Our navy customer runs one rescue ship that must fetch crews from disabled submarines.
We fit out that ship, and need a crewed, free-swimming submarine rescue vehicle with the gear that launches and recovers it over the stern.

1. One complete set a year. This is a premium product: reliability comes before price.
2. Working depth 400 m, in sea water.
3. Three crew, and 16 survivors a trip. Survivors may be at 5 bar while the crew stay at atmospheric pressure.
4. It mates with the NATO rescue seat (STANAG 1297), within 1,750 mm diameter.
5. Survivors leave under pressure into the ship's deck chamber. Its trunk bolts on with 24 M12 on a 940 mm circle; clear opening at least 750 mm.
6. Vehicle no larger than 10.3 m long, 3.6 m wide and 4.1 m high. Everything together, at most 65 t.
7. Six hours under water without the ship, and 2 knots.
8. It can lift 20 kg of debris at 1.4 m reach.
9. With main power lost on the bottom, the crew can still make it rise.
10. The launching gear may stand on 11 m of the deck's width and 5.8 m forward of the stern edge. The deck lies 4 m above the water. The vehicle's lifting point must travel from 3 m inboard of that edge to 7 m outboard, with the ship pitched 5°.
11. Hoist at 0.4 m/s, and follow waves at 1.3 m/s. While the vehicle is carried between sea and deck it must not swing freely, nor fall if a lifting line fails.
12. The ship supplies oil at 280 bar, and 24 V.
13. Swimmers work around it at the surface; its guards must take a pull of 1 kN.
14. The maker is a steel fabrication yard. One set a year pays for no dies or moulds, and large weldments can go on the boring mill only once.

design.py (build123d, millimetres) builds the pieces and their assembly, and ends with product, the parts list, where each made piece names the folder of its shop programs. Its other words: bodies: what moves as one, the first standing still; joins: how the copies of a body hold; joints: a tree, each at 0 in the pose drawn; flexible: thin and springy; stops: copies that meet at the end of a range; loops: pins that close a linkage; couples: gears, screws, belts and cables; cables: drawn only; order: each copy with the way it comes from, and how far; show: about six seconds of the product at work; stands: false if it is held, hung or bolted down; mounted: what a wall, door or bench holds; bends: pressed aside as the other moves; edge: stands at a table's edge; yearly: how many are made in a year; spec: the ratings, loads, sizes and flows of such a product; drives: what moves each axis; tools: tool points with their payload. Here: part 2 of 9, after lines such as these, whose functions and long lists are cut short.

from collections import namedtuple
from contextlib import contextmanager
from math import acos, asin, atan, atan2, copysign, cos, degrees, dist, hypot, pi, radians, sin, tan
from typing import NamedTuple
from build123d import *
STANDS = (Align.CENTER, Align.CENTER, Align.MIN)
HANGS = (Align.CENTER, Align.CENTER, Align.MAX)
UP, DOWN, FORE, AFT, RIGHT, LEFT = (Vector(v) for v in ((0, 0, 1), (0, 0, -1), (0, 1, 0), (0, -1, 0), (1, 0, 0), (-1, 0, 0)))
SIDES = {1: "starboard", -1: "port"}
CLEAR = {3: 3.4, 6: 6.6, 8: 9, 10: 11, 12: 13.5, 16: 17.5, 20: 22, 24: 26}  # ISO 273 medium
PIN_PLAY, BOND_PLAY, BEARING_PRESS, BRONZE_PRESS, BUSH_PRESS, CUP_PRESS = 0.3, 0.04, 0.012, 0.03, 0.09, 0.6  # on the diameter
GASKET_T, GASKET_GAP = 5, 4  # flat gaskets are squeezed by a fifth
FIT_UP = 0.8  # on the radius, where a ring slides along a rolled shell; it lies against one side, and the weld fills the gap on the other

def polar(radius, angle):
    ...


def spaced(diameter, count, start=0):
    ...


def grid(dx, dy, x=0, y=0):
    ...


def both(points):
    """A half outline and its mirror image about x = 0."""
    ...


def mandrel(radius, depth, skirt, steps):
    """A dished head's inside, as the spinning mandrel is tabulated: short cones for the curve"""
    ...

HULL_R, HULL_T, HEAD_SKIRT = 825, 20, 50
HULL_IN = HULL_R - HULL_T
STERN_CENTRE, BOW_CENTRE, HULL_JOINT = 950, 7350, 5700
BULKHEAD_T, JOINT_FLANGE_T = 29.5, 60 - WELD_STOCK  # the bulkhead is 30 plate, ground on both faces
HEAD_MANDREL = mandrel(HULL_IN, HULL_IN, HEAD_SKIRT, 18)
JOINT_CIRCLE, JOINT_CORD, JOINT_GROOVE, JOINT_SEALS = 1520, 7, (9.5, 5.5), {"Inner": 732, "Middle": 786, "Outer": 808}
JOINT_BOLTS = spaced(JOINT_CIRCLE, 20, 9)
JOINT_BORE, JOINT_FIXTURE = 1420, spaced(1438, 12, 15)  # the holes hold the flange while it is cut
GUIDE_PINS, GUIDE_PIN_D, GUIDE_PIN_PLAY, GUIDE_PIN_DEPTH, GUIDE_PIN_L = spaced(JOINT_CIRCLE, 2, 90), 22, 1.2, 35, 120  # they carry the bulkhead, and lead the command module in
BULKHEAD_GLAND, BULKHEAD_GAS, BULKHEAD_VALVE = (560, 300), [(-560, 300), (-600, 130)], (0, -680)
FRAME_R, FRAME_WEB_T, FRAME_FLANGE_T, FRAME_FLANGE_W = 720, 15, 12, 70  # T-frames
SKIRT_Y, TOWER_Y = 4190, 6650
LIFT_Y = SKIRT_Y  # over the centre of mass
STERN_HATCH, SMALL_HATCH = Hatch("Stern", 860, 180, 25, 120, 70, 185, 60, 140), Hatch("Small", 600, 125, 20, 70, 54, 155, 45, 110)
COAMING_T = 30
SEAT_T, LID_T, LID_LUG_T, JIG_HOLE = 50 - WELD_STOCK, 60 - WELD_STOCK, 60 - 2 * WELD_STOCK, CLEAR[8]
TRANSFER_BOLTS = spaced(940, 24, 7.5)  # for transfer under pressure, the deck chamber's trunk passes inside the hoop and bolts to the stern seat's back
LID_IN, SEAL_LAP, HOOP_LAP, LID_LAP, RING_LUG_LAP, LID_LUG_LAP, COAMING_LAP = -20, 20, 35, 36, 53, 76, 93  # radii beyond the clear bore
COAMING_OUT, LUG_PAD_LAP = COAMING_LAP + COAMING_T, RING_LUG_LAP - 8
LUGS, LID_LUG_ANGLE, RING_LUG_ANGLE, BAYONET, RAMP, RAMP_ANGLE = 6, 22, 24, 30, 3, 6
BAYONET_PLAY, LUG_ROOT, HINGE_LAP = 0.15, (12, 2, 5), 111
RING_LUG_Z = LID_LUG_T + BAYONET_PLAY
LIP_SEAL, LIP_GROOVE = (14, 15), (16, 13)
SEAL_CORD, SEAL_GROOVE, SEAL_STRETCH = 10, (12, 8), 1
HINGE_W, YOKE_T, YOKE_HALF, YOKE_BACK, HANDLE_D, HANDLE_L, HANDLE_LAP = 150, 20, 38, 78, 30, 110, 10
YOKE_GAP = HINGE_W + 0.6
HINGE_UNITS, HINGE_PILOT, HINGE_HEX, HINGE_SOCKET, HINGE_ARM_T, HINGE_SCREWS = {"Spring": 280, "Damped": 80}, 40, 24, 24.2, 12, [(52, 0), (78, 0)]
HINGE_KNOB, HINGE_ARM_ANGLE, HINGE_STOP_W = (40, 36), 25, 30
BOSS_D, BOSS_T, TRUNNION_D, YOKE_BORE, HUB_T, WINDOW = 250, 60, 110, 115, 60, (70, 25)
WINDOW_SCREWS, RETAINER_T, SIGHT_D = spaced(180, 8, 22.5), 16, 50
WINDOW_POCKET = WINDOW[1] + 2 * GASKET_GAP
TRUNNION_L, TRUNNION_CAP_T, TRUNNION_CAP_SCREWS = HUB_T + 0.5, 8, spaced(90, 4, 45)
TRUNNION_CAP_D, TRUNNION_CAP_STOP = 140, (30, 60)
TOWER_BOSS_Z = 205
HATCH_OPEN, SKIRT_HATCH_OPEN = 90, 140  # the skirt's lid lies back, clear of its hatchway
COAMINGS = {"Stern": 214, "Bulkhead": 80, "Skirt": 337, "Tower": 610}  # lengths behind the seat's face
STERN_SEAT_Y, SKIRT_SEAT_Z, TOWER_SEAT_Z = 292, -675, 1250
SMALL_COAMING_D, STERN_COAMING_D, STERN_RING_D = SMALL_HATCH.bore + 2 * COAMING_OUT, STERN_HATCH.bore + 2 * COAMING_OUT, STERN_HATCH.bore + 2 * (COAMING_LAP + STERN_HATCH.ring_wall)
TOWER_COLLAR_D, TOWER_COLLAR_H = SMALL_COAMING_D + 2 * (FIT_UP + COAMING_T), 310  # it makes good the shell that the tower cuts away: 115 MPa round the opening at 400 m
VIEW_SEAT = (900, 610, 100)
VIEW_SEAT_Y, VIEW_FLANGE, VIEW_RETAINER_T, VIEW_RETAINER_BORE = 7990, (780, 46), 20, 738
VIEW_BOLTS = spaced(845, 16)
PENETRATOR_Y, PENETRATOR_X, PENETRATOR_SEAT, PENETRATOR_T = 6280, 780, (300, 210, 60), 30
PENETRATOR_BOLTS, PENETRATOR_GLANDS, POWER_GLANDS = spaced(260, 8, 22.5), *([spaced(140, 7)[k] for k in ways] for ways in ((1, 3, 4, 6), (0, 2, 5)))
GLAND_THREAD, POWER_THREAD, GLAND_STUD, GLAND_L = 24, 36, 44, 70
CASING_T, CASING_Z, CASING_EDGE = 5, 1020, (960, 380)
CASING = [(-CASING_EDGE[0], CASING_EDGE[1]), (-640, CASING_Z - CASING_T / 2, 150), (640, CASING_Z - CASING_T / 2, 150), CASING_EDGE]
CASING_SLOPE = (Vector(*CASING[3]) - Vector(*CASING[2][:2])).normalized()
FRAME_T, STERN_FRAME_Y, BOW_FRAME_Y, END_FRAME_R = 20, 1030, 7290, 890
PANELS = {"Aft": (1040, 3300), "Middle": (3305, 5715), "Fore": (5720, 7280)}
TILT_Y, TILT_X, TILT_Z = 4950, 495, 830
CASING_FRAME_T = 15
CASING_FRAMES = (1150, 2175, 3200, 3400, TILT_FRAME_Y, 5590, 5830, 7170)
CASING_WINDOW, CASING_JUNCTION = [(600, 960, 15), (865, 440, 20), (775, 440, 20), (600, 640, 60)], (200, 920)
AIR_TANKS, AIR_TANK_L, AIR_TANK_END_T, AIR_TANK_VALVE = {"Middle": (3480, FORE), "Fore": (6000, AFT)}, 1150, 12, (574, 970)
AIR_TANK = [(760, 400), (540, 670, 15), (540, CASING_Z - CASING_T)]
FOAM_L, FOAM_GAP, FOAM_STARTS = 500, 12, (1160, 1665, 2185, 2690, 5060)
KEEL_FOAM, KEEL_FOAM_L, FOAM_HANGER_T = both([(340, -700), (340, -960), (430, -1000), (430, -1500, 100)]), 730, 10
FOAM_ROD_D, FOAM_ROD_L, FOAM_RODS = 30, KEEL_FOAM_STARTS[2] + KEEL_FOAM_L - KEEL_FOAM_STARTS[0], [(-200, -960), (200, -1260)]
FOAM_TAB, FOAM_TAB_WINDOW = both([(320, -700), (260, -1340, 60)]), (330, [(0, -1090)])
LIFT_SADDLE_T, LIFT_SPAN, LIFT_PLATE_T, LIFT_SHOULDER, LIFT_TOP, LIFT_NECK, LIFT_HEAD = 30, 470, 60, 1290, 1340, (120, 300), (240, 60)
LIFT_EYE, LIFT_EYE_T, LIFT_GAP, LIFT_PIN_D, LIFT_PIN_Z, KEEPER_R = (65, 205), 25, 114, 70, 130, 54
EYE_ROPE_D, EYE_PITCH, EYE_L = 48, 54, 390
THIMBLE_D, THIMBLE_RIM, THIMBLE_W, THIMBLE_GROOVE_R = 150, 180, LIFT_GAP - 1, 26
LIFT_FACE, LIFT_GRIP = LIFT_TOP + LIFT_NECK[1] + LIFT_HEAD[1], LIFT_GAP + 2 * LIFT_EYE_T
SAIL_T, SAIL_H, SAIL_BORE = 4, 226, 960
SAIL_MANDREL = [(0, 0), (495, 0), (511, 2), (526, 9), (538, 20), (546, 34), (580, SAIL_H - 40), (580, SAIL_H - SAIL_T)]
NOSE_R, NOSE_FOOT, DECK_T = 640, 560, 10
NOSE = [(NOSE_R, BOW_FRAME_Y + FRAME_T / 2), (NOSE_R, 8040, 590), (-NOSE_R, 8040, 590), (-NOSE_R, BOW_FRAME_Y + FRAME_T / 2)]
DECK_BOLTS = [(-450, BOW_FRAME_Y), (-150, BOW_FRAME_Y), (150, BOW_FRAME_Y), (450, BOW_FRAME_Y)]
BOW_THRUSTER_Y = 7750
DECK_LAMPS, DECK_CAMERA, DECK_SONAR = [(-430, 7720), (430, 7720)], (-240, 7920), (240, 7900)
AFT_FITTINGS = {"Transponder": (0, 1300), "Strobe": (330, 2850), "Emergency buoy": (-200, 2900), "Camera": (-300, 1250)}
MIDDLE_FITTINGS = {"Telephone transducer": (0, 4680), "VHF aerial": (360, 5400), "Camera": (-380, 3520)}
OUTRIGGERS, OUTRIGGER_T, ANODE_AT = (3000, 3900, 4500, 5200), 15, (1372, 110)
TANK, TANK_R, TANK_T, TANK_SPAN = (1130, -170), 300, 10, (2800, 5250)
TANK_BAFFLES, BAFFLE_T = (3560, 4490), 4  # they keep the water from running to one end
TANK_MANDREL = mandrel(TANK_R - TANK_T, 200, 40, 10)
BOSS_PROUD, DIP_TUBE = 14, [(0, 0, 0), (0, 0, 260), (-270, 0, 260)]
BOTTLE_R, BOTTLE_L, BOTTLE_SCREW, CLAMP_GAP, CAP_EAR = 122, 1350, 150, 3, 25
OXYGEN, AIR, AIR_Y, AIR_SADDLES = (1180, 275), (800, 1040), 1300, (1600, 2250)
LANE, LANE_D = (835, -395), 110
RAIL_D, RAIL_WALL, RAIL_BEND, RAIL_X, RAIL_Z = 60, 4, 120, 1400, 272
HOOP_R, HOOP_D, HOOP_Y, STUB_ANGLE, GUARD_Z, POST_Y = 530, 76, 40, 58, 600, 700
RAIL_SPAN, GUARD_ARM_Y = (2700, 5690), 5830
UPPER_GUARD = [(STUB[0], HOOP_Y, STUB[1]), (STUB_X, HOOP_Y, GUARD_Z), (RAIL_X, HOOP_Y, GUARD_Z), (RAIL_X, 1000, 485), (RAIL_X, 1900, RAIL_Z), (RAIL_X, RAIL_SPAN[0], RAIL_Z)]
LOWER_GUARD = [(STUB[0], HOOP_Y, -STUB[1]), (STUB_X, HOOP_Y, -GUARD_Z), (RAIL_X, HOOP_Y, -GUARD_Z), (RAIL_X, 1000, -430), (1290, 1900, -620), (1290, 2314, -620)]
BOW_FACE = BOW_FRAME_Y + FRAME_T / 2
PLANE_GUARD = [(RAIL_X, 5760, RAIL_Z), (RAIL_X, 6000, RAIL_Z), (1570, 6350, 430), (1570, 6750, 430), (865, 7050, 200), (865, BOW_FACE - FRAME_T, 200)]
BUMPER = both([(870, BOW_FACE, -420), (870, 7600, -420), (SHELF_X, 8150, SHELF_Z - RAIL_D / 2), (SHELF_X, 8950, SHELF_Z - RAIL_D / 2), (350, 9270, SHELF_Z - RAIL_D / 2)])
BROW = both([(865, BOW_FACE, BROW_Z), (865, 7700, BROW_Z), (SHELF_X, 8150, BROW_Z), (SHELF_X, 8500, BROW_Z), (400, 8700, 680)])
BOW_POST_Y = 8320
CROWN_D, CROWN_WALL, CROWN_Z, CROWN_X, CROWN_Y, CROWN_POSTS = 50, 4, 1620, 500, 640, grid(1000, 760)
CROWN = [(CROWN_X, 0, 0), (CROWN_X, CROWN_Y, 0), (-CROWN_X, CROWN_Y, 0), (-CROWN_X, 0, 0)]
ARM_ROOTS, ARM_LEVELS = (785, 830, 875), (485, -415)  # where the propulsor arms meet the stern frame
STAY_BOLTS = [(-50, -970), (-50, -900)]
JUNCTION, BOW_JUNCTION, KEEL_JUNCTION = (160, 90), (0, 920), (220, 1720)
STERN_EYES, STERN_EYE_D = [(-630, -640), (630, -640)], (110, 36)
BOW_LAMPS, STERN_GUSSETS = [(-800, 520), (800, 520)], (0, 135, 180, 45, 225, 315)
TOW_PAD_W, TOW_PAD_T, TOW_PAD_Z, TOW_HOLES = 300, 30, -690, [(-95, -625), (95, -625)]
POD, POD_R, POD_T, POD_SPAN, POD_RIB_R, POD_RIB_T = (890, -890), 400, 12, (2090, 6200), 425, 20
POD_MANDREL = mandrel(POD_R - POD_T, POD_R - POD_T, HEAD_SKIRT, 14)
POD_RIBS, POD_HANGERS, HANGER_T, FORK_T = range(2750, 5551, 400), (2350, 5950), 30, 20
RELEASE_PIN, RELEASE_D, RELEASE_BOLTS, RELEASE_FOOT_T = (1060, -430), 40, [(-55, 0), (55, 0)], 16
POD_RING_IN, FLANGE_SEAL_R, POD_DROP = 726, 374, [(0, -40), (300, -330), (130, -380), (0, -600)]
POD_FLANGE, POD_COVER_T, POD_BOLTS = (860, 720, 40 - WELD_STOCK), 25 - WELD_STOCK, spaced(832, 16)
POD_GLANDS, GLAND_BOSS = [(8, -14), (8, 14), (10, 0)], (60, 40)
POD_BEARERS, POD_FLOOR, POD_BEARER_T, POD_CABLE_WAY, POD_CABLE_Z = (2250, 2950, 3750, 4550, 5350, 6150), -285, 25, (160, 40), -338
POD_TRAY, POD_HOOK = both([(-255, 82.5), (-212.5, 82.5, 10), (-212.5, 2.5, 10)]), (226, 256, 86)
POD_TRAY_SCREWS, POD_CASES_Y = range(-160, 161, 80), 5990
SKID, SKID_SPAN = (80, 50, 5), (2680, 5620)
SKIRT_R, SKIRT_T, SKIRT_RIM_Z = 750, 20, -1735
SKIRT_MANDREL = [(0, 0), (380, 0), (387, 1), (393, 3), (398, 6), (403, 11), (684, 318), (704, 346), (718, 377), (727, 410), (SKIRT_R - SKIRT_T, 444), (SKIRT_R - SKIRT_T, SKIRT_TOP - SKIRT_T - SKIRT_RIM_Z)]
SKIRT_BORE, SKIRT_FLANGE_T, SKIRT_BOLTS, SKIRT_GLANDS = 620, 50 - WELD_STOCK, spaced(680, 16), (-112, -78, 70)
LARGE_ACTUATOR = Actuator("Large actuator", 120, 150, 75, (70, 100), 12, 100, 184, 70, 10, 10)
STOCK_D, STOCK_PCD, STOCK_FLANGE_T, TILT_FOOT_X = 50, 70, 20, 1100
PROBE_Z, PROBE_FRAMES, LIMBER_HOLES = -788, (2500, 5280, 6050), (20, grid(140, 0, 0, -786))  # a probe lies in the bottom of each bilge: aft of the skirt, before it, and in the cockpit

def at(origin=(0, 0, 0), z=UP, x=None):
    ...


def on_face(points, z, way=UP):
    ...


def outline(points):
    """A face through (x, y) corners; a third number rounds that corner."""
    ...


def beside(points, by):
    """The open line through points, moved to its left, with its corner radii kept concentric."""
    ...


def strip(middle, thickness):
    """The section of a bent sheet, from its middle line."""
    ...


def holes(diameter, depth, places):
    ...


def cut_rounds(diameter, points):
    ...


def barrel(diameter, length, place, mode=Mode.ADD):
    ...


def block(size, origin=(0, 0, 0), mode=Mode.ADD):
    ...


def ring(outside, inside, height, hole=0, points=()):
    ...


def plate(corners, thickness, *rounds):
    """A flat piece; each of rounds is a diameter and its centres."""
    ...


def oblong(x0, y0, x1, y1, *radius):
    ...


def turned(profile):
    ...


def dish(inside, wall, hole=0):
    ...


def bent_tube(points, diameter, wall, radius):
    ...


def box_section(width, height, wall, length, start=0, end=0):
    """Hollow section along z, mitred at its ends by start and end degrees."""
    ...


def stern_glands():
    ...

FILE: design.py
def make_stern_head():
    with BuildPart() as head:
        add(dish(HEAD_MANDREL, HULL_T, STERN_RING_D))
        holes(GLAND_BOSS[0], 2 * HULL_T, [spot * Pos(0, 0, 5) for spot in stern_glands()])
    return head.part


def make_bow_head():
    return dish(HEAD_MANDREL, HULL_T, VIEW_SEAT[0])


def make_frame_web():
    with BuildPart() as web:
        with BuildSketch():
            with Locations((0, -FIT_UP)):
                Circle(HULL_IN - FIT_UP)
            Circle(FRAME_R + FRAME_FLANGE_T, mode=Mode.SUBTRACT)
            cut_rounds(*LIMBER_HOLES)
            cut_rounds(CLEAR[8], feet([(0, PROBE_Z)], case_feet("Leak probe")))
        extrude(amount=FRAME_WEB_T)
    return web.part


def make_frame_flange():
    return ring(2 * (FRAME_R + FRAME_FLANGE_T), 2 * FRAME_R, FRAME_FLANGE_W)


def hull_flange():
    """One of the two halves that are welded to the shell's end, and then faced and grooved."""
    with BuildPart() as flange:
        add(ring(2 * HULL_R, JOINT_BORE, JOINT_FLANGE_T, CLEAR[6], JOINT_FIXTURE))
        for radius in JOINT_SEALS.values():
            add(seal_groove(radius, JOINT_FLANGE_T, JOINT_GROOVE), mode=Mode.SUBTRACT)
        split(bisect_by=Plane.ZX)
    return flange.part


def make_chamber_flange():
    with BuildPart() as flange:
        add(hull_flange())
        holes(20, 40, on_face(JOINT_BOLTS, JOINT_FLANGE_T))  # blind, so that the chamber's air can't follow the bolts
        holes(GUIDE_PIN_D, GUIDE_PIN_DEPTH + 5, on_face(GUIDE_PINS, JOINT_FLANGE_T))
    return flange.part


def make_guide_pin():
    root, r = GUIDE_PIN_D / 2 + 0.02, (GUIDE_PIN_D - GUIDE_PIN_PLAY) / 2
    return turned([(0, -GUIDE_PIN_DEPTH), (root - 1, -GUIDE_PIN_DEPTH), (root, 2 - GUIDE_PIN_DEPTH), (root, -2), (r, 0), (r, GUIDE_PIN_L - 20), (r - 5, GUIDE_PIN_L), (0, GUIDE_PIN_L)])


def make_command_flange():
    with BuildPart() as flange:
        add(hull_flange())
        holes(CLEAR[20], JOINT_FLANGE_T, on_face(JOINT_BOLTS + GUIDE_PINS, JOINT_FLANGE_T))
    return flange.part


def hull_seal(name):
    return o_ring(2 * JOINT_SEALS[name] - JOINT_GROOVE[0] - SEAL_STRETCH, JOINT_CORD)


def make_outer_hull_seal():
    return hull_seal("Outer")


def make_middle_hull_seal():
    return hull_seal("Middle")


def make_inner_hull_seal():
    return hull_seal("Inner")


def make_bulkhead():
    with BuildPart() as bulkhead:
        add(ring(2 * HULL_R, SMALL_COAMING_D, BULKHEAD_T, CLEAR[20], JOINT_BOLTS + GUIDE_PINS))
        holes(GLAND_THREAD, BULKHEAD_T, on_face([BULKHEAD_GLAND, *BULKHEAD_GAS, BULKHEAD_VALVE], BULKHEAD_T))
    return bulkhead.part


def coaming(size, name):
    return ring(size.bore + 2 * COAMING_OUT, size.bore + 2 * COAMING_LAP, COAMINGS[name])


def lugs(root, tip, angle):
    """The bayonet's lugs between two radii."""
    with BuildSketch() as sketch:
        for k in range(LUGS):
            middle = BAYONET + 360 * k / LUGS
            add(outline([(0, 0), polar(2 * tip, middle - angle / 2), polar(2 * tip, middle + angle / 2)]))
        Circle(tip, mode=Mode.INTERSECT)
        Circle(root, mode=Mode.SUBTRACT)
    return sketch.sketch


def lug_holes(size):
    """A fixture hole in each lug."""
    return spaced(size.bore + RING_LUG_LAP + LID_LUG_LAP, LUGS, BAYONET)


def seat_holes(size):
    """Fixture holes, inside the seal."""
    return spaced(size.bore + 14, LUGS, BAYONET)


def hatch_seat(size):
    return ring(size.bore + 2 * COAMING_LAP, size.bore, SEAT_T, CLEAR[6], seat_holes(size))


def lug_ring(size, undercut=True):
    """Wall and lugs are one piece, with a round root, so that the weld lies level with the seat, away from the lugs."""
    r = size.bore / 2
    wall = r + COAMING_LAP
    with BuildPart() as part:
        with BuildSketch():
            Circle(wall + size.ring_wall)
            Circle(wall, mode=Mode.SUBTRACT)
            add(lugs(r + RING_LUG_LAP, wall + 5, RING_LUG_ANGLE))
            cut_rounds(JIG_HOLE, lug_holes(size))
        extrude(amount=size.ring_h)
        if undercut:
            with BuildSketch(Plane.XZ):
                width, depth, corner = LUG_ROOT
                add(outline(oblong(r, 0, wall - width / 2, RING_LUG_Z)))
                add(outline(oblong(wall - 1 - width, -2 * corner, wall - 1, RING_LUG_Z + depth, corner)))
            revolve(axis=Axis.Z, mode=Mode.SUBTRACT)
    return part.part


def ramp_edges(size):
    """The leading edge of each lug, where a ramp draws the lid onto its seal."""
    r = size.bore / 2
    return [[polar(r + lap, BAYONET + LID_LUG_ANGLE / 2 + 360 * k / LUGS) for lap in (LID_LUG_LAP + 5, RING_LUG_LAP - 4)] for k in range(LUGS)]


def lid_rim(size, machined=True):
    """It lies on its back, with the seal's groove up."""
    r, run, back = size.bore / 2, RAMP / tan(radians(RAMP_ANGLE)), LID_T - LID_LUG_T
    with BuildPart() as part:
        with BuildSketch():
            Circle(r + LID_LAP)
            add(lugs(r, r + LID_LUG_LAP, LID_LUG_ANGLE))
            Circle(r + LID_IN, mode=Mode.SUBTRACT)
            cut_rounds(JIG_HOLE, lug_holes(size))
        extrude(amount=LID_T)
        if machined:
            add(seal_groove(r + SEAL_LAP, LID_T, LIP_GROOVE), mode=Mode.SUBTRACT)
            add(turned([(r + LUG_PAD_LAP, -1), (r + COAMING_LAP, -1), (r + COAMING_LAP, back), (r + LUG_PAD_LAP, back, back)]), mode=Mode.SUBTRACT)
        for tip, root in ramp_edges(size) * machined:
            edge = Vector(*root) - Vector(*tip)
            with BuildSketch(Plane((*tip, back), x_dir=UP.cross(edge), z_dir=edge)):
                Polygon((-run, 0), (run, 0), (-run, 2 * RAMP), align=None)
            extrude(amount=edge.length, mode=Mode.SUBTRACT)
    return part.part


def lid_hoop(size):
    """It stiffens the rim against twisting between dome and lugs."""
    return ring(size.bore + 2 * HOOP_LAP, size.bore + 2 * (HOOP_LAP - size.hoop_t), size.hoop)


def make_stern_lid_hoop():
    return lid_hoop(STERN_HATCH)


def make_small_lid_hoop():
    return lid_hoop(SMALL_HATCH)


def lip_seal(size):
    """Two thin lips that lean apart, so that pressure from either side shuts one of them."""
    half, height = LIP_SEAL[0] / 2, LIP_SEAL[1]
    section = both([(half, 0), (half, -6), (3.5, -7.5), (half, 1.5 - height), (5, -height), (0, -8.5)])
    with BuildPart() as seal:
        with BuildSketch(Plane.XZ), Locations((size.bore / 2 + SEAL_LAP + (LIP_SEAL[0] - LIP_GROOVE[0] - SEAL_STRETCH) / 2, 0)):
            add(outline(section))
        revolve(axis=Axis.Z)
    return seal.part


def seal_groove(radius, z, section=SEAL_GROOVE):
    width, depth = section
    return Pos(0, 0, z - depth) * ring(2 * radius + width, 2 * radius - width, depth)


def lid_mandrel(size):
    return mandrel(size.bore / 2 + LID_IN - size.wall, size.dish, LID_T, 12)


def o_ring(bore, cord):
    with BuildPart() as part:
        Torus((bore + cord) / 2, cord / 2)
    return part.part


def boss_z(size):
    return 45 - size.dish - size.wall


def yoke_cheek(size, hub, knee):
    """One side of the yoke, from the hinge over the lid's hoop to the hub; knee is where its lower and its upper edge turn."""
    x, z, half = -size.bore / 2 - HINGE_LAP, size.hinge, YOKE_GAP / 2
    lower, upper, low, high = z + YOKE_BACK - 2 * YOKE_HALF, z + YOKE_BACK, hub + 2, hub + 2 + 2 * YOKE_HALF
    eye = [(x + 66, upper, 30), (x + 36, z + YOKE_HALF, 10), (x - 35, z + YOKE_HALF, 35), (x - 35, z - YOKE_HALF, 35), (x + 50, z - YOKE_HALF, 25), (x + 74, lower, 15)]
    return plate([*eye, (knee[0], lower, 30), (knee[1], low, 30), (half, low, 10), (half, high, 30), (knee[2], high, 30), (knee[3], upper, 60)],
                 YOKE_T, (HINGE_PILOT, [(x, z)]), (10, feet([(x, z)], [polar(run, HINGE_ARM_ANGLE) for run, _ in HINGE_SCREWS])))


def make_stern_coaming():
    return coaming(STERN_HATCH, "Stern")


def make_bulkhead_coaming():
    return coaming(SMALL_HATCH, "Bulkhead")


def make_skirt_coaming():
    return coaming(SMALL_HATCH, "Skirt")


def make_tower_coaming():
    return coaming(SMALL_HATCH, "Tower")


def make_tower_collar():
    return ring(TOWER_COLLAR_D, TOWER_COLLAR_D - 2 * COAMING_T, TOWER_COLLAR_H)


def make_stern_hatch_seat():
    with BuildPart() as seat:
        add(hatch_seat(STERN_HATCH))
        holes(12, 26, on_face(TRANSFER_BOLTS, 0, DOWN))
    return seat.part


def make_small_hatch_seat():
    return hatch_seat(SMALL_HATCH)


def make_stern_lug_ring():
    return lug_ring(STERN_HATCH)


def make_small_lug_ring():
    return lug_ring(SMALL_HATCH)


def make_stern_lid_rim():
    return lid_rim(STERN_HATCH)


def make_small_lid_rim():
    return lid_rim(SMALL_HATCH)


def make_stern_lid_dome():
    return dish(lid_mandrel(STERN_HATCH), STERN_HATCH.wall, BOSS_D)


def lid_gland():
    return on_dish(lid_mandrel(SMALL_HATCH), SMALL_HATCH.wall, 6, 0)


def make_small_lid_dome():
    with BuildPart() as dome:
        add(dish(lid_mandrel(SMALL_HATCH), SMALL_HATCH.wall, BOSS_D))
        holes(GLAND_BOSS[0], 2 * SMALL_HATCH.wall, [lid_gland() * Pos(0, 0, 5)])
    return dome.part


def make_stern_hatch_seal():
    return lip_seal(STERN_HATCH)


def make_small_hatch_seal():
    return lip_seal(SMALL_HATCH)


def boss_outside():
    r, t = BOSS_D / 2, (TRUNNION_D - PIN_PLAY) / 2
    return [(r - 1, -BOSS_T), (r, 1 - BOSS_T), (r, 0), (t, 0), (t, TRUNNION_L - 1), (t - 1, TRUNNION_L)]


def make_lid_boss():
    """The sea lies on the side away from the trunnion, and presses the window onto its shoulder."""
    pocket, shoulder = WINDOW[0] / 2 + 0.5, WINDOW_POCKET - BOSS_T
    with BuildPart() as boss:
        add(turned([*boss_outside(), (SIGHT_D / 2, TRUNNION_L), (SIGHT_D / 2, shoulder), (pocket, shoulder), (pocket, -BOSS_T)]))
        holes(8, 20, on_face(WINDOW_SCREWS, -BOSS_T, DOWN))
        holes(8, 22, on_face(TRUNNION_CAP_SCREWS, TRUNNION_L))
    return boss.part


def make_tower_lid_boss():
    """The sea lies on the trunnion's side, so the window goes in from there, under the cap."""
    pocket, shoulder = WINDOW[0] / 2 + 0.5, TRUNNION_L - WINDOW_POCKET
    with BuildPart() as boss:
        add(turned([*boss_outside(), (pocket, TRUNNION_L), (pocket, shoulder), (SIGHT_D / 2, shoulder), (SIGHT_D / 2, -BOSS_T)]))
        holes(8, 22, on_face(TRUNNION_CAP_SCREWS, TRUNNION_L))
    return boss.part


def make_trunnion_cap():
    """Two flats meet the yoke's cheeks, and so end the bayonet's turn, far from the hands."""
    with BuildPart() as cap:
        with BuildSketch():
            Circle(TRUNNION_CAP_D / 2)
            flat = [Vector(-run, YOKE_GAP / 2).rotate(Axis.Z, BAYONET / 2) for run in TRUNNION_CAP_STOP]
            add(Rot(0, 0, -BAYONET / 2) * outline([(0, 50), *((p.X, p.Y) for p in flat), *((p.X, -p.Y) for p in flat[::-1]), (0, -50)]))
            cut_rounds(SIGHT_D, [(0, 0)])
            cut_rounds(CLEAR[8], TRUNNION_CAP_SCREWS)
        extrude(amount=TRUNNION_CAP_T)
    return cap.part


def make_hatch_window():
    with BuildPart() as window:
        Cylinder(WINDOW[0] / 2, WINDOW[1], align=STANDS)
    return window.part


def make_window_gasket():
    return ring(WINDOW[0], SIGHT_D + 2, GASKET_T)


def make_window_retainer():
    return ring(BOSS_D, SIGHT_D, RETAINER_T, CLEAR[8], WINDOW_SCREWS)


def make_lid_handle():
    with BuildPart() as handle:
        Cylinder(HANDLE_D / 2, HANDLE_L, align=STANDS)
    return handle.part


def make_yoke_hub():
    return plate(oblong(-YOKE_GAP / 2, -YOKE_GAP / 2, YOKE_GAP / 2, YOKE_GAP / 2), HUB_T, (YOKE_BORE, [(0, 0)]))


def make_yoke_bush():
    return ring(YOKE_BORE + BUSH_PRESS, TRUNNION_D, HUB_T)


def make_stern_yoke_cheek():
    return yoke_cheek(STERN_HATCH, boss_z(STERN_HATCH), (-340, -100, -60, -305))


def make_small_yoke_cheek():
    return yoke_cheek(SMALL_HATCH, boss_z(SMALL_HATCH), (-220, -100, -50, -180))


def make_tower_yoke_cheek():
    return yoke_cheek(SMALL_HATCH, TOWER_BOSS_Z, (-280, -130, -150, -300))


def make_hinge_block(socket=True):
    """Its back carries the stop, and has a second face for the stop of the skirt's lid."""
    foot = SMALL_HATCH.ring_h - SMALL_HATCH.hinge
    heel = [tuple(Vector(-YOKE_HALF, run).rotate(Axis.Z, SKIRT_HATCH_OPEN - HATCH_OPEN))[:2] for run in (HINGE_STOP_W, 0)]
    with BuildPart() as knuckle:
        with BuildSketch():
            add(outline([(-10, foot), (20, foot), (30, -15, 20), (30, 34, 20), (-YOKE_HALF, 34), (-YOKE_HALF, -2), *heel]))
            if socket:
                RegularPolygon(HINGE_SOCKET / 2, 6, major_radius=False, mode=Mode.SUBTRACT)
        extrude(amount=HINGE_W)
    return knuckle.part


def hinge_case(kind):
    """It stands on the cheek at z = 0, with a pilot in the cheek and a torque arm along it. The knob on its end frees the hold-open pawl."""
    pilot, length = HINGE_PILOT / 2 - 0.02, HINGE_UNITS[kind]
    with BuildPart() as case:
        add(turned([(15.05, -YOKE_T), (pilot, -YOKE_T), (pilot, 0), (YOKE_HALF, 0), (YOKE_HALF, length - 4), (YOKE_HALF - 4, length), (0, length), (0, 55), (25, 55), (25, 15), (15.05, 15)]))
        add(plate(oblong(20, -25, 92, 25, 8), HINGE_ARM_T, (CLEAR[10], HINGE_SCREWS)))
        add(Pos(0, 0, length) * turned([(0, 0), (7, 0), (7, 20), (HINGE_KNOB[0] / 2, 24), (HINGE_KNOB[0] / 2, HINGE_KNOB[1], 5), (0, HINGE_KNOB[1])]))
    return case.part


def hinge_spindle():
    face = -YOKE_T - (YOKE_GAP - HINGE_W) / 2
    with BuildPart() as spindle:
        add(turned([(0, face), (15, face), (15, 15.1), (24.95, 15.1), (24.95, 54.9), (0, 54.9)]))
        with BuildSketch(Plane.XY.offset(face)):
            RegularPolygon(HINGE_HEX / 2, 6, major_radius=False)
        extrude(amount=-40)
    return spindle.part


def make_spring_hinge_case():
    return hinge_case("Spring")


def make_spring_hinge_spindle():
    return hinge_spindle()


def make_damped_hinge_case():
    return hinge_case("Damped")


def make_damped_hinge_spindle():
    return hinge_spindle()


HOLD_OPEN = "hold-open pawl 600 N m, freed by a pull knob that stays out; 24 hexagon spindle"
SPRING_HINGE = f"counterbalance hinge cartridge, spring adjustable to 460 N m, with {HOLD_OPEN}"
DAMPED_HINGE = f"hinge cartridge with a viscous damper of 15 N m and {HOLD_OPEN}"


def make_hinge_stop():
    return plate(oblong(-YOKE_GAP / 2 - YOKE_T, 0, YOKE_GAP / 2 + YOKE_T, HINGE_STOP_W, 4), 15)


def make_viewport_seat():
    with BuildPart() as seat:
        add(ring(*VIEW_SEAT))
        holes(12, 28, on_face(VIEW_BOLTS, VIEW_SEAT[2]))
    return seat.part


def make_viewport_gasket():
    return ring(VIEW_FLANGE[0], VIEW_SEAT[1], GASKET_T)


def make_viewport_dome():
    outside, inside, flange = 365, 315, VIEW_FLANGE[1]
    with BuildPart() as dome:
        with BuildSketch(Plane.XZ):
            with Locations((0, flange)):
                Circle(outside)
                Circle(inside, mode=Mode.SUBTRACT)
            add(outline(oblong(0, flange, outside, flange + outside)), mode=Mode.INTERSECT)
            add(outline(oblong(inside, 0, VIEW_FLANGE[0] / 2, flange)))
        revolve(axis=Axis.Z)
    return dome.part


def make_viewport_spacer():
    return ring(VIEW_SEAT[0], VIEW_FLANGE[0] + 1, VIEW_FLANGE[1] + 2 * GASKET_GAP, CLEAR[12], VIEW_BOLTS)


def make_viewport_cushion():
    return ring(VIEW_FLANGE[0], VIEW_RETAINER_BORE, GASKET_T)


def make_viewport_retainer():
    return ring(VIEW_SEAT[0], VIEW_RETAINER_BORE, VIEW_RETAINER_T, CLEAR[12], VIEW_BOLTS)


def make_penetrator_seat():
    with BuildPart() as seat:
        add(ring(*PENETRATOR_SEAT))
        holes(12, 30, on_face(PENETRATOR_BOLTS, PENETRATOR_SEAT[2]))
    return seat.part


def make_penetrator_gasket():
    return ring(*PENETRATOR_SEAT[:2], GASKET_T, CLEAR[12], PENETRATOR_BOLTS)


def make_penetrator_plate():
    with BuildPart() as part:
        with BuildSketch():
            Circle(PENETRATOR_SEAT[0] / 2)
            cut_rounds(CLEAR[12], PENETRATOR_BOLTS)
            cut_rounds(GLAND_THREAD, PENETRATOR_GLANDS)
            cut_rounds(POWER_THREAD, POWER_GLANDS)
        extrude(amount=PENETRATOR_T)
    return part.part


def penetrator(thread, flats):
    with BuildPart() as gland:
        with BuildSketch():
            RegularPolygon(flats / 2, 6, major_radius=False)
        extrude(amount=15)
        Cylinder(flats / 2 - 2, GLAND_L, align=STANDS)
        Cylinder(thread / 2, GLAND_STUD, align=HANGS)
    return gland.part


def make_penetrator():
    return penetrator(GLAND_THREAD, 36)


def make_power_penetrator():
    return penetrator(POWER_THREAD, 46)


def make_pod_connector():
    return penetrator(POWER_THREAD, 46)


def casing_inside():
    return beside(CASING, -CASING_T / 2)


def casing_screws():
    """Where the screws meet the casing's outside, in its section."""
    out = UP.cross(CASING_SLOPE)
    flank = [Vector(*CASING[2][:2]) + CASING_SLOPE * run + out * CASING_T / 2 for run in (290, 640)]
    spots = [((400, CASING_Z), (0, 1)), *(((p.X, p.Y), (out.X, out.Y)) for p in flank)]
    return [((side * x, y, 0), (side * u, v, 0)) for (x, y), (u, v) in spots for side in SIDES]


def panel_frames(name):
    return [y for y in CASING_FRAMES if PANELS[name][0] < y < PANELS[name][1]]


def panel_screws(name):
    """A panel is drawn with z running aft from its forward edge."""
    return [at((x, y, PANELS[name][1] - station), out) for station in panel_frames(name) for (x, y, _), out in casing_screws()]


def on_panel(name, x, y):
    return at((x, CASING_Z, PANELS[name][1] - y), FORE, RIGHT)


def panel(name, fittings=()):
    with BuildPart() as part:
        extrude(strip(CASING, CASING_T), PANELS[name][1] - PANELS[name][0])
        holes(CLEAR[8], CASING_T, panel_screws(name))
        for spot in fittings:
            holes(CLEAR[12], CASING_T, [on_panel(name, *spot)])
            holes(50, CASING_T, [on_panel(name, spot[0] + 130, spot[1])])
    return part.part


def make_aft_casing_panel():
    return panel("Aft", AFT_FITTINGS.values())


def make_middle_casing_panel():
    fore, out = PANELS["Middle"][1], UP.cross(CASING_SLOPE)
    port = Vector(*CASING[2][:2]) + CASING_SLOPE * ((TILT_Z - CASING[2][1]) / CASING_SLOPE.Y) + out * CASING_T
    with BuildPart() as part:
        add(panel("Middle", MIDDLE_FITTINGS.values()))
        with Locations(on_panel("Middle", 0, LIFT_Y)):
            Box(LIFT_PLATE_T + 30, LIFT_SPAN + 30, 4 * CASING_T, mode=Mode.SUBTRACT)
        holes(LIFT_HEAD[0] + 20, CASING_T, [on_panel("Middle", 0, LIFT_Y)])
        holes(140, 2 * CASING_T, [at((side * port.X, port.Y, fore - TILT_Y), (side * out.X, out.Y, 0)) for side in SIDES])
    return part.part


def make_fore_casing_panel():
    with BuildPart() as part:
        add(panel("Fore"))
        holes(SAIL_BORE, CASING_T, [on_panel("Fore", 0, TOWER_Y)])
    return part.part

def make_casing_frame():
    with BuildPart() as frame:
        with BuildSketch():
            add(outline(casing_inside()))
            Circle(HULL_R, mode=Mode.SUBTRACT)
            for window in (CASING_WINDOW, [(-x, z, r) for x, z, r in CASING_WINDOW], oblong(-130, 865, 110, 975, 30)):
                add(outline(window), mode=Mode.SUBTRACT)
            cut_rounds(CLEAR[12], [CASING_JUNCTION] + [p for side in SIDES for p in grid(*LARGE_ACTUATOR.foot_holes[::-1], side * TILT_X, TILT_Z)])
        extrude(amount=CASING_FRAME_T)
        holes(8, 20 + CASING_T, [at((x, y, CASING_FRAME_T / 2), out) for (x, y, _), out in casing_screws()])
    return frame.part


def make_air_tank_wall():
    with BuildPart() as wall:
        extrude(strip(AIR_TANK, CASING_T), AIR_TANK_L)
    return wall.part


def make_air_tank_end():
    shoulder, edge = casing_inside()[2:]
    return plate([*beside(AIR_TANK, -CASING_T / 2), shoulder, edge], AIR_TANK_END_T, (GLAND_THREAD, [AIR_TANK_VALVE]))


def end_frame(top):
    """A ring round the hull that rises to the casing's section, with ears low down."""
    with BuildSketch() as sketch:
        add(outline([(x, min(y, top), *r) for x, y, *r in beside(CASING, CASING_T / 2)]))
        Circle(END_FRAME_R)
        add(outline(both([(930, -330, 30), (930, -480, 30), (500, -700)])))
        add(outline(both([(CASING_EDGE[0] - 20, 400), (915, 150, 30), (860, 100)])))
        Circle(HULL_R, mode=Mode.SUBTRACT)
    return sketch.sketch


def make_stern_frame():
    with BuildPart() as frame:
        with BuildSketch():
            add(end_frame(CASING_Z))
            add(outline([(-200, -850), (-120, -1010, 30), (120, -1010, 30), (200, -850)]))
            cut_rounds(CLEAR[16], [(side * x, z) for side in SIDES for x in ARM_ROOTS for z in ARM_LEVELS])
            cut_rounds(12, STAY_BOLTS)
            with Locations(*STERN_EYES):
                Circle(STERN_EYE_D[0] / 2)
            cut_rounds(STERN_EYE_D[1], STERN_EYES)
        extrude(amount=FRAME_T)
    return frame.part


def make_bow_frame():
    with BuildPart() as frame:
        with BuildSketch():
            add(end_frame(CASING_Z - DECK_T))
            add(outline(FOAM_TAB))
            Circle(HULL_R, mode=Mode.SUBTRACT)
            cut_rounds(*FOAM_TAB_WINDOW)
            cut_rounds(FOAM_ROD_D + 1, FOAM_RODS)
            cut_rounds(110, [(-480, 830), (480, 830)])
            cut_rounds(CLEAR[12], [*BOW_LAMPS, BOW_JUNCTION])
        extrude(amount=FRAME_T)
        holes(10, 22, [at((x, CASING_Z - DECK_T, FRAME_T / 2), FORE) for x, _ in DECK_BOLTS])
    return frame.part


def make_stern_gusset():
    r = STERN_HATCH.bore / 2 + COAMING_OUT
    with BuildPart() as gusset:
        with BuildSketch():
            add(outline([(r, 120), (r + 30, 120), (700, 450), (700, 600), (STERN_RING_D / 2, 600), (STERN_RING_D / 2, STERN_SEAT_Y), (r, STERN_SEAT_Y)]))
            add(Pos(0, STERN_CENTRE - HULL_IN) * outline([*beside(HEAD_MANDREL, -HULL_T), (0, 900)]), mode=Mode.SUBTRACT)
        extrude(amount=FRAME_T)
    return gusset.part


def make_tow_pad():
    """It is saddled to the coaming, lies against the lug ring's shoulder, and has a cheek at each end."""
    return plate(oblong(-TOW_PAD_W / 2, TOW_PAD_Z, TOW_PAD_W / 2, -500), TOW_PAD_T, (STERN_COAMING_D, [(0, 0)]), (36, TOW_HOLES))


def make_tow_cheek():
    inner, outer = (-((d * d - TOW_PAD_W ** 2) ** 0.5) / 2 for d in (STERN_COAMING_D, STERN_RING_D))
    return plate([(-130, inner), (0, inner), (0, outer), (65, outer), (10, TOW_PAD_Z, 10), (-70, TOW_PAD_Z, 10)], FRAME_T)


def make_bow_fairing():
    with BuildPart() as fairing:
        extrude(strip(NOSE, CASING_T), CASING_Z - DECK_T - NOSE_FOOT)
    return fairing.part


def make_bow_deck():
    edge, wiring = beside(NOSE, -CASING_T / 2), [(-330, 7560), (330, 7560)]
    return plate([(edge[0][0], BOW_FACE - FRAME_T), *edge[1:3], (edge[3][0], BOW_FACE - FRAME_T)], DECK_T, (CLEAR[12], [*DECK_LAMPS, DECK_CAMERA, DECK_SONAR]),
                 (CLEAR[10], DECK_BOLTS + grid(0, STOCK_PCD, 0, BOW_THRUSTER_Y)), (70, wiring))


def make_sail():
    return dish(SAIL_MANDREL, SAIL_T, SAIL_BORE)


def make_tower_rail():
    return bent_tube(CROWN, CROWN_D, CROWN_WALL, 200)


def make_tower_stanchion():
    height = CROWN_Z - CASING_Z
    with BuildPart() as post:
        add(ring(40, 32, height - 10))
        barrel(CROWN_D, 100, at((0, -50, height), FORE), Mode.SUBTRACT)
    return post.part


def foam_block(section, length, hollow, rods=()):
    with BuildPart() as foam:
        with BuildSketch():
            add(outline(section))
            Circle(hollow, mode=Mode.SUBTRACT)
            if rods:
                cut_rounds(FOAM_ROD_D, rods)
        extrude(amount=length)
    return foam.part


def make_buoyancy_block():
    return foam_block(beside(casing_inside(), -FOAM_GAP), FOAM_L, HULL_R)


def make_keel_buoyancy_block():
    return foam_block(KEEL_FOAM, KEEL_FOAM_L, HULL_R + FOAM_GAP, FOAM_RODS)


FOAM_BLOCK = "moulded syntactic foam block, 350 kg/m3, 600 m"


def make_foam_hanger():
    """The rods pass through it; turned over, it takes the bolts in their ends."""
    return plate(FOAM_TAB, FOAM_HANGER_T, (2 * HULL_R, [(0, 0)]), FOAM_TAB_WINDOW, (FOAM_ROD_D + 1, FOAM_RODS), (CLEAR[12], [(-x, z) for x, z in FOAM_RODS]))


def make_foam_rod():
    return tapped_bar(FOAM_ROD_D, FOAM_ROD_L)


def make_lift_saddle():
    with BuildPart() as saddle:
        with BuildSketch():
            add(outline(both([(480, 600), (440, 760), (90, 1000, 40)])))
            Circle(HULL_R, mode=Mode.SUBTRACT)
        extrude(amount=LIFT_SADDLE_T)
    return saddle.part


def make_lift_plate():
    edge = LIFT_SPAN / 2
    return plate(both([(edge, HULL_R), (edge, 1060, 60), (220, LIFT_SHOULDER, 20), (110, LIFT_SHOULDER, 20), (80, LIFT_TOP)]), LIFT_PLATE_T, (100, [(0, 1150)]))


def make_lift_fitting():
    (neck, length), (head, height) = LIFT_NECK, LIFT_HEAD
    return turned([(0, 0), (head / 2 - 3, 0), (head / 2, 3), (head / 2, height), (neck / 2, height, 10), (neck / 2, height + length - 3), (neck / 2 - 3, height + length), (0, height + length)])


def make_lift_eye():
    half, height = LIFT_EYE
    return plate(both([(half, 0), (half, height, half - 2)]), LIFT_EYE_T, (LIFT_PIN_D, [(0, LIFT_PIN_Z)]), (10, [(0, LIFT_PIN_Z - KEEPER_R)]))


def make_lift_pin():
    r, head, tip = (LIFT_PIN_D - 1) / 2, KEEPER_R + 12, LIFT_GRIP + 8
    with BuildPart() as part:
        add(turned([(0, -10), (head - 1, -10), (head, -9), (head, 0), (r, 0), (r, tip - 6), (r - 6, tip), (0, tip)]))
        holes(CLEAR[10], 10, [Pos(-KEEPER_R, 0, 0)])
    return part.part


def make_rope_thimble(grooved=True):
    with BuildPart() as thimble:
        add(ring(THIMBLE_RIM, LIFT_PIN_D, THIMBLE_W))
        chamfer(thimble.edges().filter_by(GeomType.CIRCLE), 3)
        if grooved:
            with BuildSketch(Plane.XZ), Locations(*grid(0, EYE_PITCH, THIMBLE_D / 2 + THIMBLE_GROOVE_R, THIMBLE_W / 2)):
                Circle(THIMBLE_GROOVE_R)
            revolve(axis=Axis.Z, mode=Mode.SUBTRACT)
    return thimble.part


def make_keeper_screw():
    with BuildPart() as wing:
        Cone(10, 8, 12, align=STANDS)
        Cylinder(5, 25, align=HANGS)
        with BuildSketch(Plane.YZ):
            add(outline(both([(0, 2), (8, 2), (26, 18, 3), (17, 25, 3), (6, 11), (0, 11)])))
        extrude(amount=2.5, both=True)
    return wing.part


def make_outrigger():
    top = OXYGEN[1] - CLAMP_GAP
    with BuildPart() as part:
        with BuildSketch():
            add(outline([(700, top), (RAIL_X + 55, top), (RAIL_X + 55, -340, 150), (1250, -515, 100), (1020, -500), (760, -470), (600, -470)]))
            Circle(HULL_R, mode=Mode.SUBTRACT)
            cut_rounds(2 * (TANK_R + FIT_UP), [(TANK[0], TANK[1] + FIT_UP)])
            cut_rounds(CLEAR[12], [ANODE_AT])
            cut_rounds(2 * BOTTLE_R, [OXYGEN])
            cut_rounds(RAIL_D, [(RAIL_X, RAIL_Z)])
            cut_rounds(LANE_D, [LANE])
            cut_rounds(2 * POD_RIB_R + 10, [POD])
            cut_rounds(110, [(895, 150)])
        extrude(amount=OUTRIGGER_T)
        holes(8, 35, [at((OXYGEN[0] + d, top, OUTRIGGER_T / 2), FORE) for d in (-BOTTLE_SCREW, BOTTLE_SCREW)])
    return part.part


def make_guard_arm():
    with BuildPart() as part:
        with BuildSketch():
            add(outline([(700, RAIL_Z), (RAIL_X + 55, RAIL_Z), (RAIL_X + 55, RAIL_Z - 80, 30), (820, -100), (700, -100)]))
            Circle(HULL_R, mode=Mode.SUBTRACT)
            cut_rounds(RAIL_D, [(RAIL_X, RAIL_Z)])
            cut_rounds(150, [(950, 130)])
        extrude(amount=OUTRIGGER_T)
    return part.part


def make_side_tank_shell():
    return ring(2 * TANK_R, 2 * (TANK_R - TANK_T), TANK_SPAN[1] - TANK_SPAN[0])


def make_side_tank_head():
    return dish(TANK_MANDREL, TANK_T, GLAND_BOSS[0])


def make_tank_baffle():
    """Water passes through the notch at the bottom, and air through that at the top."""
    r = TANK_R - TANK_T - FIT_UP
    with BuildPart() as baffle:
        with BuildSketch():
            Circle(r)
            cut_rounds(50, grid(0, 2 * r))
        extrude(amount=BAFFLE_T)
    return baffle.part


def make_dip_tube():
    return bent_tube(DIP_TUBE, 32, 3, 100)


def bottle():
    dome = mandrel(BOTTLE_R, BOTTLE_R, 0, 8)[:-1]
    with BuildPart() as part:
        add(turned([*dome, *((r, BOTTLE_L - 110 - z) for r, z in dome[:1:-1]), (22, BOTTLE_L - 105), (22, BOTTLE_L), (0, BOTTLE_L)]))
        barrel(50, 30, at((0, 20, BOTTLE_L - 35), FORE))
    return part.part


def make_air_bottle():
    return bottle()


def make_oxygen_bottle():
    return bottle()


def make_bottle_cap():
    with BuildPart() as cap:
        with BuildSketch():
            Circle(BOTTLE_R + 16)
            Rectangle(2 * BOTTLE_SCREW + 28, 2 * (CLAMP_GAP + CAP_EAR))
            Circle(BOTTLE_R, mode=Mode.SUBTRACT)
            split(bisect_by=Plane((0, CLAMP_GAP, 0), z_dir=FORE))
        extrude(amount=OUTRIGGER_T)
        holes(CLEAR[8], CAP_EAR, [at((d, CLAMP_GAP + CAP_EAR, OUTRIGGER_T / 2), FORE) for d in (-BOTTLE_SCREW, BOTTLE_SCREW)])
    return cap.part


def make_bottle_saddle():
    x, top = AIR[0], AIR[1] - CLAMP_GAP
    with BuildPart() as saddle:
        with BuildSketch():
            add(outline([(x - 165, top), (x + 165, top), (x + 165, top - 80), (800, 740), (x - 165, 800)]))
            add(outline(beside(CASING, CASING_T / 2)), mode=Mode.SUBTRACT)
            cut_rounds(2 * BOTTLE_R, [AIR])
        extrude(amount=OUTRIGGER_T)
        holes(8, 35, [at((x + d, top, OUTRIGGER_T / 2), FORE) for d in (-BOTTLE_SCREW, BOTTLE_SCREW)])
    return saddle.part


def make_stern_hoop_half():
    with BuildPart() as hoop:
        with BuildSketch(Plane.XZ), Locations((HOOP_R, 0)):
            Circle(HOOP_D / 2)
            Circle(HOOP_D / 2 - RAIL_WALL, mode=Mode.SUBTRACT)
        revolve(axis=Axis.Z, revolution_arc=180)
    return hoop.part


def handed(points, side):
    return [(side * x, y, z) for x, y, z in points]


def stern_guard(points, side):
    """A guard rail whose first end is coped to the stern hoop."""
    path = handed(points, side)
    out = Vector(path[0][0], 0, path[0][2]).normalized()
    with BuildPart() as rail:
        add(bent_tube(path, RAIL_D, RAIL_WALL, RAIL_BEND))
        barrel(HOOP_D, 100, at(out * HOOP_R + FORE * HOOP_Y - out.cross(FORE) * 50, out.cross(FORE)), Mode.SUBTRACT)
    return rail.part


def make_starboard_upper_guard():
    return stern_guard(UPPER_GUARD, 1)


def make_port_upper_guard():
    return stern_guard(UPPER_GUARD, -1)


def make_starboard_lower_guard():
    return stern_guard(LOWER_GUARD, 1)


def make_port_lower_guard():
    return stern_guard(LOWER_GUARD, -1)


def coped_post(lower, upper, y):
    """An upright at station y, coped to a straight of the rail below and to one of the rail above."""
    runs = [(Vector(0, a[1], a[2]), (Vector(b) - Vector(a)).normalized()) for a, b in (lower, upper)]
    ends = [start + way * ((y - start.Y) / way.Y) - FORE * y for start, way in runs]
    with BuildPart() as post:
        add(Pos(0, 0, ends[0].Z + 12) * ring(50, 42, round(ends[1].Z - ends[0].Z) - 24))
        for end, (_, way) in zip(ends, runs):
            barrel(RAIL_D, 120, at(end - way * 60, way), Mode.SUBTRACT)
    return post.part


def make_guard_post():
    return coped_post(LOWER_GUARD[2:4], UPPER_GUARD[2:4], POST_Y)


def make_side_rail():
    return ring(RAIL_D, RAIL_D - 2 * RAIL_WALL, RAIL_SPAN[1] - RAIL_SPAN[0])


def make_starboard_plane_guard():
    return bent_tube(handed(PLANE_GUARD, 1), RAIL_D, RAIL_WALL, RAIL_BEND)


def make_port_plane_guard():
    return bent_tube(handed(PLANE_GUARD, -1), RAIL_D, RAIL_WALL, RAIL_BEND)


def make_bow_bumper():
    return bent_tube(BUMPER, RAIL_D, RAIL_WALL, RAIL_BEND)


def make_bow_guard():
    return bent_tube(BROW, RAIL_D, RAIL_WALL, RAIL_BEND)


def make_bow_post():
    return coped_post(BUMPER[2:4], BROW[2:4], BOW_POST_Y)


def fitting(profile):
    """A bought fitting that stands on z = 0 and takes one M12 bolt from below."""
    with BuildPart() as part:
        add(turned([(0, 0), *profile, (0, profile[-1][1])]))
        holes(12, 28, [at(z=DOWN)])
    return part.part


def on_foot(diameter, length, height):
    """A bought lamp or camera that looks along y, on a foot with one M12 thread."""
    with BuildPart() as part:
        Cylinder(22, height, align=STANDS)
        barrel(diameter, length, at((0, -length / 2, height), FORE))
        barrel(diameter + 14, 25, at((0, length / 2 - 25, height), FORE))
        barrel(diameter - 10, 4, at((0, length / 2 - 4, height), FORE), Mode.SUBTRACT)
        holes(12, 28, [at(z=DOWN)])
    return part.part


def make_lamp():
    return on_foot(90, 130, 85)


def make_camera():
    return on_foot(66, 170, 75)


def make_sonar_head():
    return fitting([(40, 0), (40, 150), (55, 160), (55, 215), (45, 240), (25, 250)])


def make_telephone_transducer():
    return fitting([(60, 0), (60, 35), (50, 40), (50, 110), (35, 130)])


def make_doppler_log():
    return fitting([(85, 0), (85, 50), (100, 55), (100, 75), (50, 100)])


def make_pinger_locator():
    return fitting([(35, 0), (35, 35), (62, 45), (62, 150), (45, 175)])


def make_junction_box():
    return fitting([(JUNCTION[0] / 2, 0), (JUNCTION[0] / 2, JUNCTION[1])])


def make_strobe():
    return fitting([(35, 0), (35, 110), (42, 115), (42, 160), (25, 180)])


def make_vhf_aerial():
    return fitting([(28, 0), (28, 60), (12, 90), (6, 520)])


def make_emergency_buoy():
    return fitting([(90, 0), (90, 40), (170, 80), (190, 150), (170, 220), (110, 270), (40, 290)])


def make_transponder():
    return fitting([(75, 0), (75, 15), (45, 25), (45, 120), (70, 135), (70, 150)])


def make_anode():
    return fitting([(55, 0), (55, 40), (45, 60)])


def on_dish(inside, wall, facet, angle):
    """A place on the outside of a spun shell, in the middle of one of its cones."""
    a, b = (Vector(r, 0, z) for r, z in beside(inside, -wall)[facet:facet + 2])
    return Rot(0, 0, angle) * at((a + b) / 2, FORE.cross(b - a))


def pod_glands():
    return [on_dish(POD_MANDREL, POD_T, facet, 90 + angle) for facet, angle in POD_GLANDS]


def skirt_glands():
    return [on_dish(SKIRT_MANDREL, SKIRT_T, 5, -angle) for angle in SKIRT_GLANDS]


def make_pod_shell():
    return ring(2 * POD_R, 2 * (POD_R - POD_T), POD_SPAN[1] - POD_SPAN[0])


def make_pod_head():
    with BuildPart() as head:
        add(dish(POD_MANDREL, POD_T))
        holes(GLAND_BOSS[0], 3 * POD_T, [spot * Pos(0, 0, 5) for spot in pod_glands()])
    return head.part


def make_gland_boss():
    return ring(GLAND_BOSS[0], GLAND_THREAD, GLAND_BOSS[1])


def make_power_gland_boss():
    return ring(GLAND_BOSS[0], POWER_THREAD, GLAND_BOSS[1])


def make_pod_rib():
    with BuildPart() as rib:
        with BuildSketch():
            Circle(POD_RIB_R)
            add(outline([(-60, -POD_RIB_R), (60, -POD_RIB_R), (POD_RIB_R, -60), (POD_RIB_R, 60), (0, 0)]))
            cut_rounds(2 * (POD_R + FIT_UP), [(0, -FIT_UP)])
        extrude(amount=POD_RIB_T)
    return rib.part


def make_pod_ring():
    return ring(2 * (POD_R - POD_T - FIT_UP), POD_RING_IN, POD_RIB_T)


def make_pod_skid():
    return box_section(SKID[1], SKID[0], SKID[2], SKID_SPAN[1] - SKID_SPAN[0], 45, -45)


def make_pod_hanger():
    x, z = RELEASE_PIN[0] - POD[0], RELEASE_PIN[1] - POD[1]
    with BuildPart() as hanger:
        with BuildSketch():
            Circle(POD_RIB_R + 4)
            add(outline([(x - 120, 380), (x - 45, z + 75, 50), (x + 85, z + 35, 50), (x + 130, 260)]))
            cut_rounds(2 * (POD_R + FIT_UP), [(0, -FIT_UP)])
            cut_rounds(RELEASE_D, [(x, z)])
        extrude(amount=HANGER_T)
    return hanger.part


def make_pod_fork():  # its saddle is scribed to the pod that it carries
    with BuildPart() as fork:
        with BuildSketch():
            add(outline([(700, -130), (900, -130, 60), (1200, -340, 80), (1370, -640, 30), (1305, -720), (1200, -605), POD, (540, -660), (500, -500)]))
            Circle(HULL_R, mode=Mode.SUBTRACT)
            cut_rounds(2 * POD_R + 0.2, [POD])
            cut_rounds(LANE_D, [LANE])
            cut_rounds(RELEASE_D, [RELEASE_PIN])
            cut_rounds(12, [(RELEASE_PIN[0] + x, RELEASE_PIN[1]) for x, _ in RELEASE_BOLTS])
        extrude(amount=FORK_T)
    return fork.part


def make_pod_release():
    with BuildPart() as release:
        block((140, 60, RELEASE_FOOT_T))
        Cylinder(36, 155, align=STANDS)
        Cylinder((RELEASE_D - PIN_PLAY) / 2, 2 * FORK_T + HANGER_T + 6, align=HANGS)
        holes(CLEAR[12], RELEASE_FOOT_T, on_face(RELEASE_BOLTS, RELEASE_FOOT_T))
    return release.part


def sealed_flange(outside, inside, thickness, *rounds):
    with BuildPart() as flange:
        add(ring(outside, inside, thickness))
        for diameter, points in rounds:
            holes(diameter, thickness, on_face(points, thickness))
        add(seal_groove(FLANGE_SEAL_R, thickness), mode=Mode.SUBTRACT)
    return flange.part


def make_pod_flange():
    return sealed_flange(*POD_FLANGE, (10, POD_BOLTS))


def make_flange_o_ring():
    return o_ring(2 * FLANGE_SEAL_R - SEAL_GROOVE[0] - SEAL_STRETCH, SEAL_CORD)


def make_pod_cover_ring():
    return ring(*POD_FLANGE[:2], POD_COVER_T, CLEAR[10], POD_BOLTS)


def make_pod_bearer():
    tip, throat, height = POD_HOOK
    side = [(tip, 0), (tip, height - 46), (throat, height - 30), (throat, height), (tip, height), (tip, height + 30), (POD_R, height + 30), (POD_R, -POD_R)]
    with BuildPart() as bearer:
        with BuildSketch():
            Circle(POD_R - POD_T)
            add(Pos(0, POD_FLOOR) * outline(both(side)), mode=Mode.INTERSECT)
            with Locations((0, POD_CABLE_Z)):
                SlotOverall(*POD_CABLE_WAY, mode=Mode.SUBTRACT)
        extrude(amount=POD_BEARER_T)
        holes(12, 22, [at((x, POD_FLOOR, POD_BEARER_T / 2), FORE) for x in POD_TRAY_SCREWS])
    return bearer.part
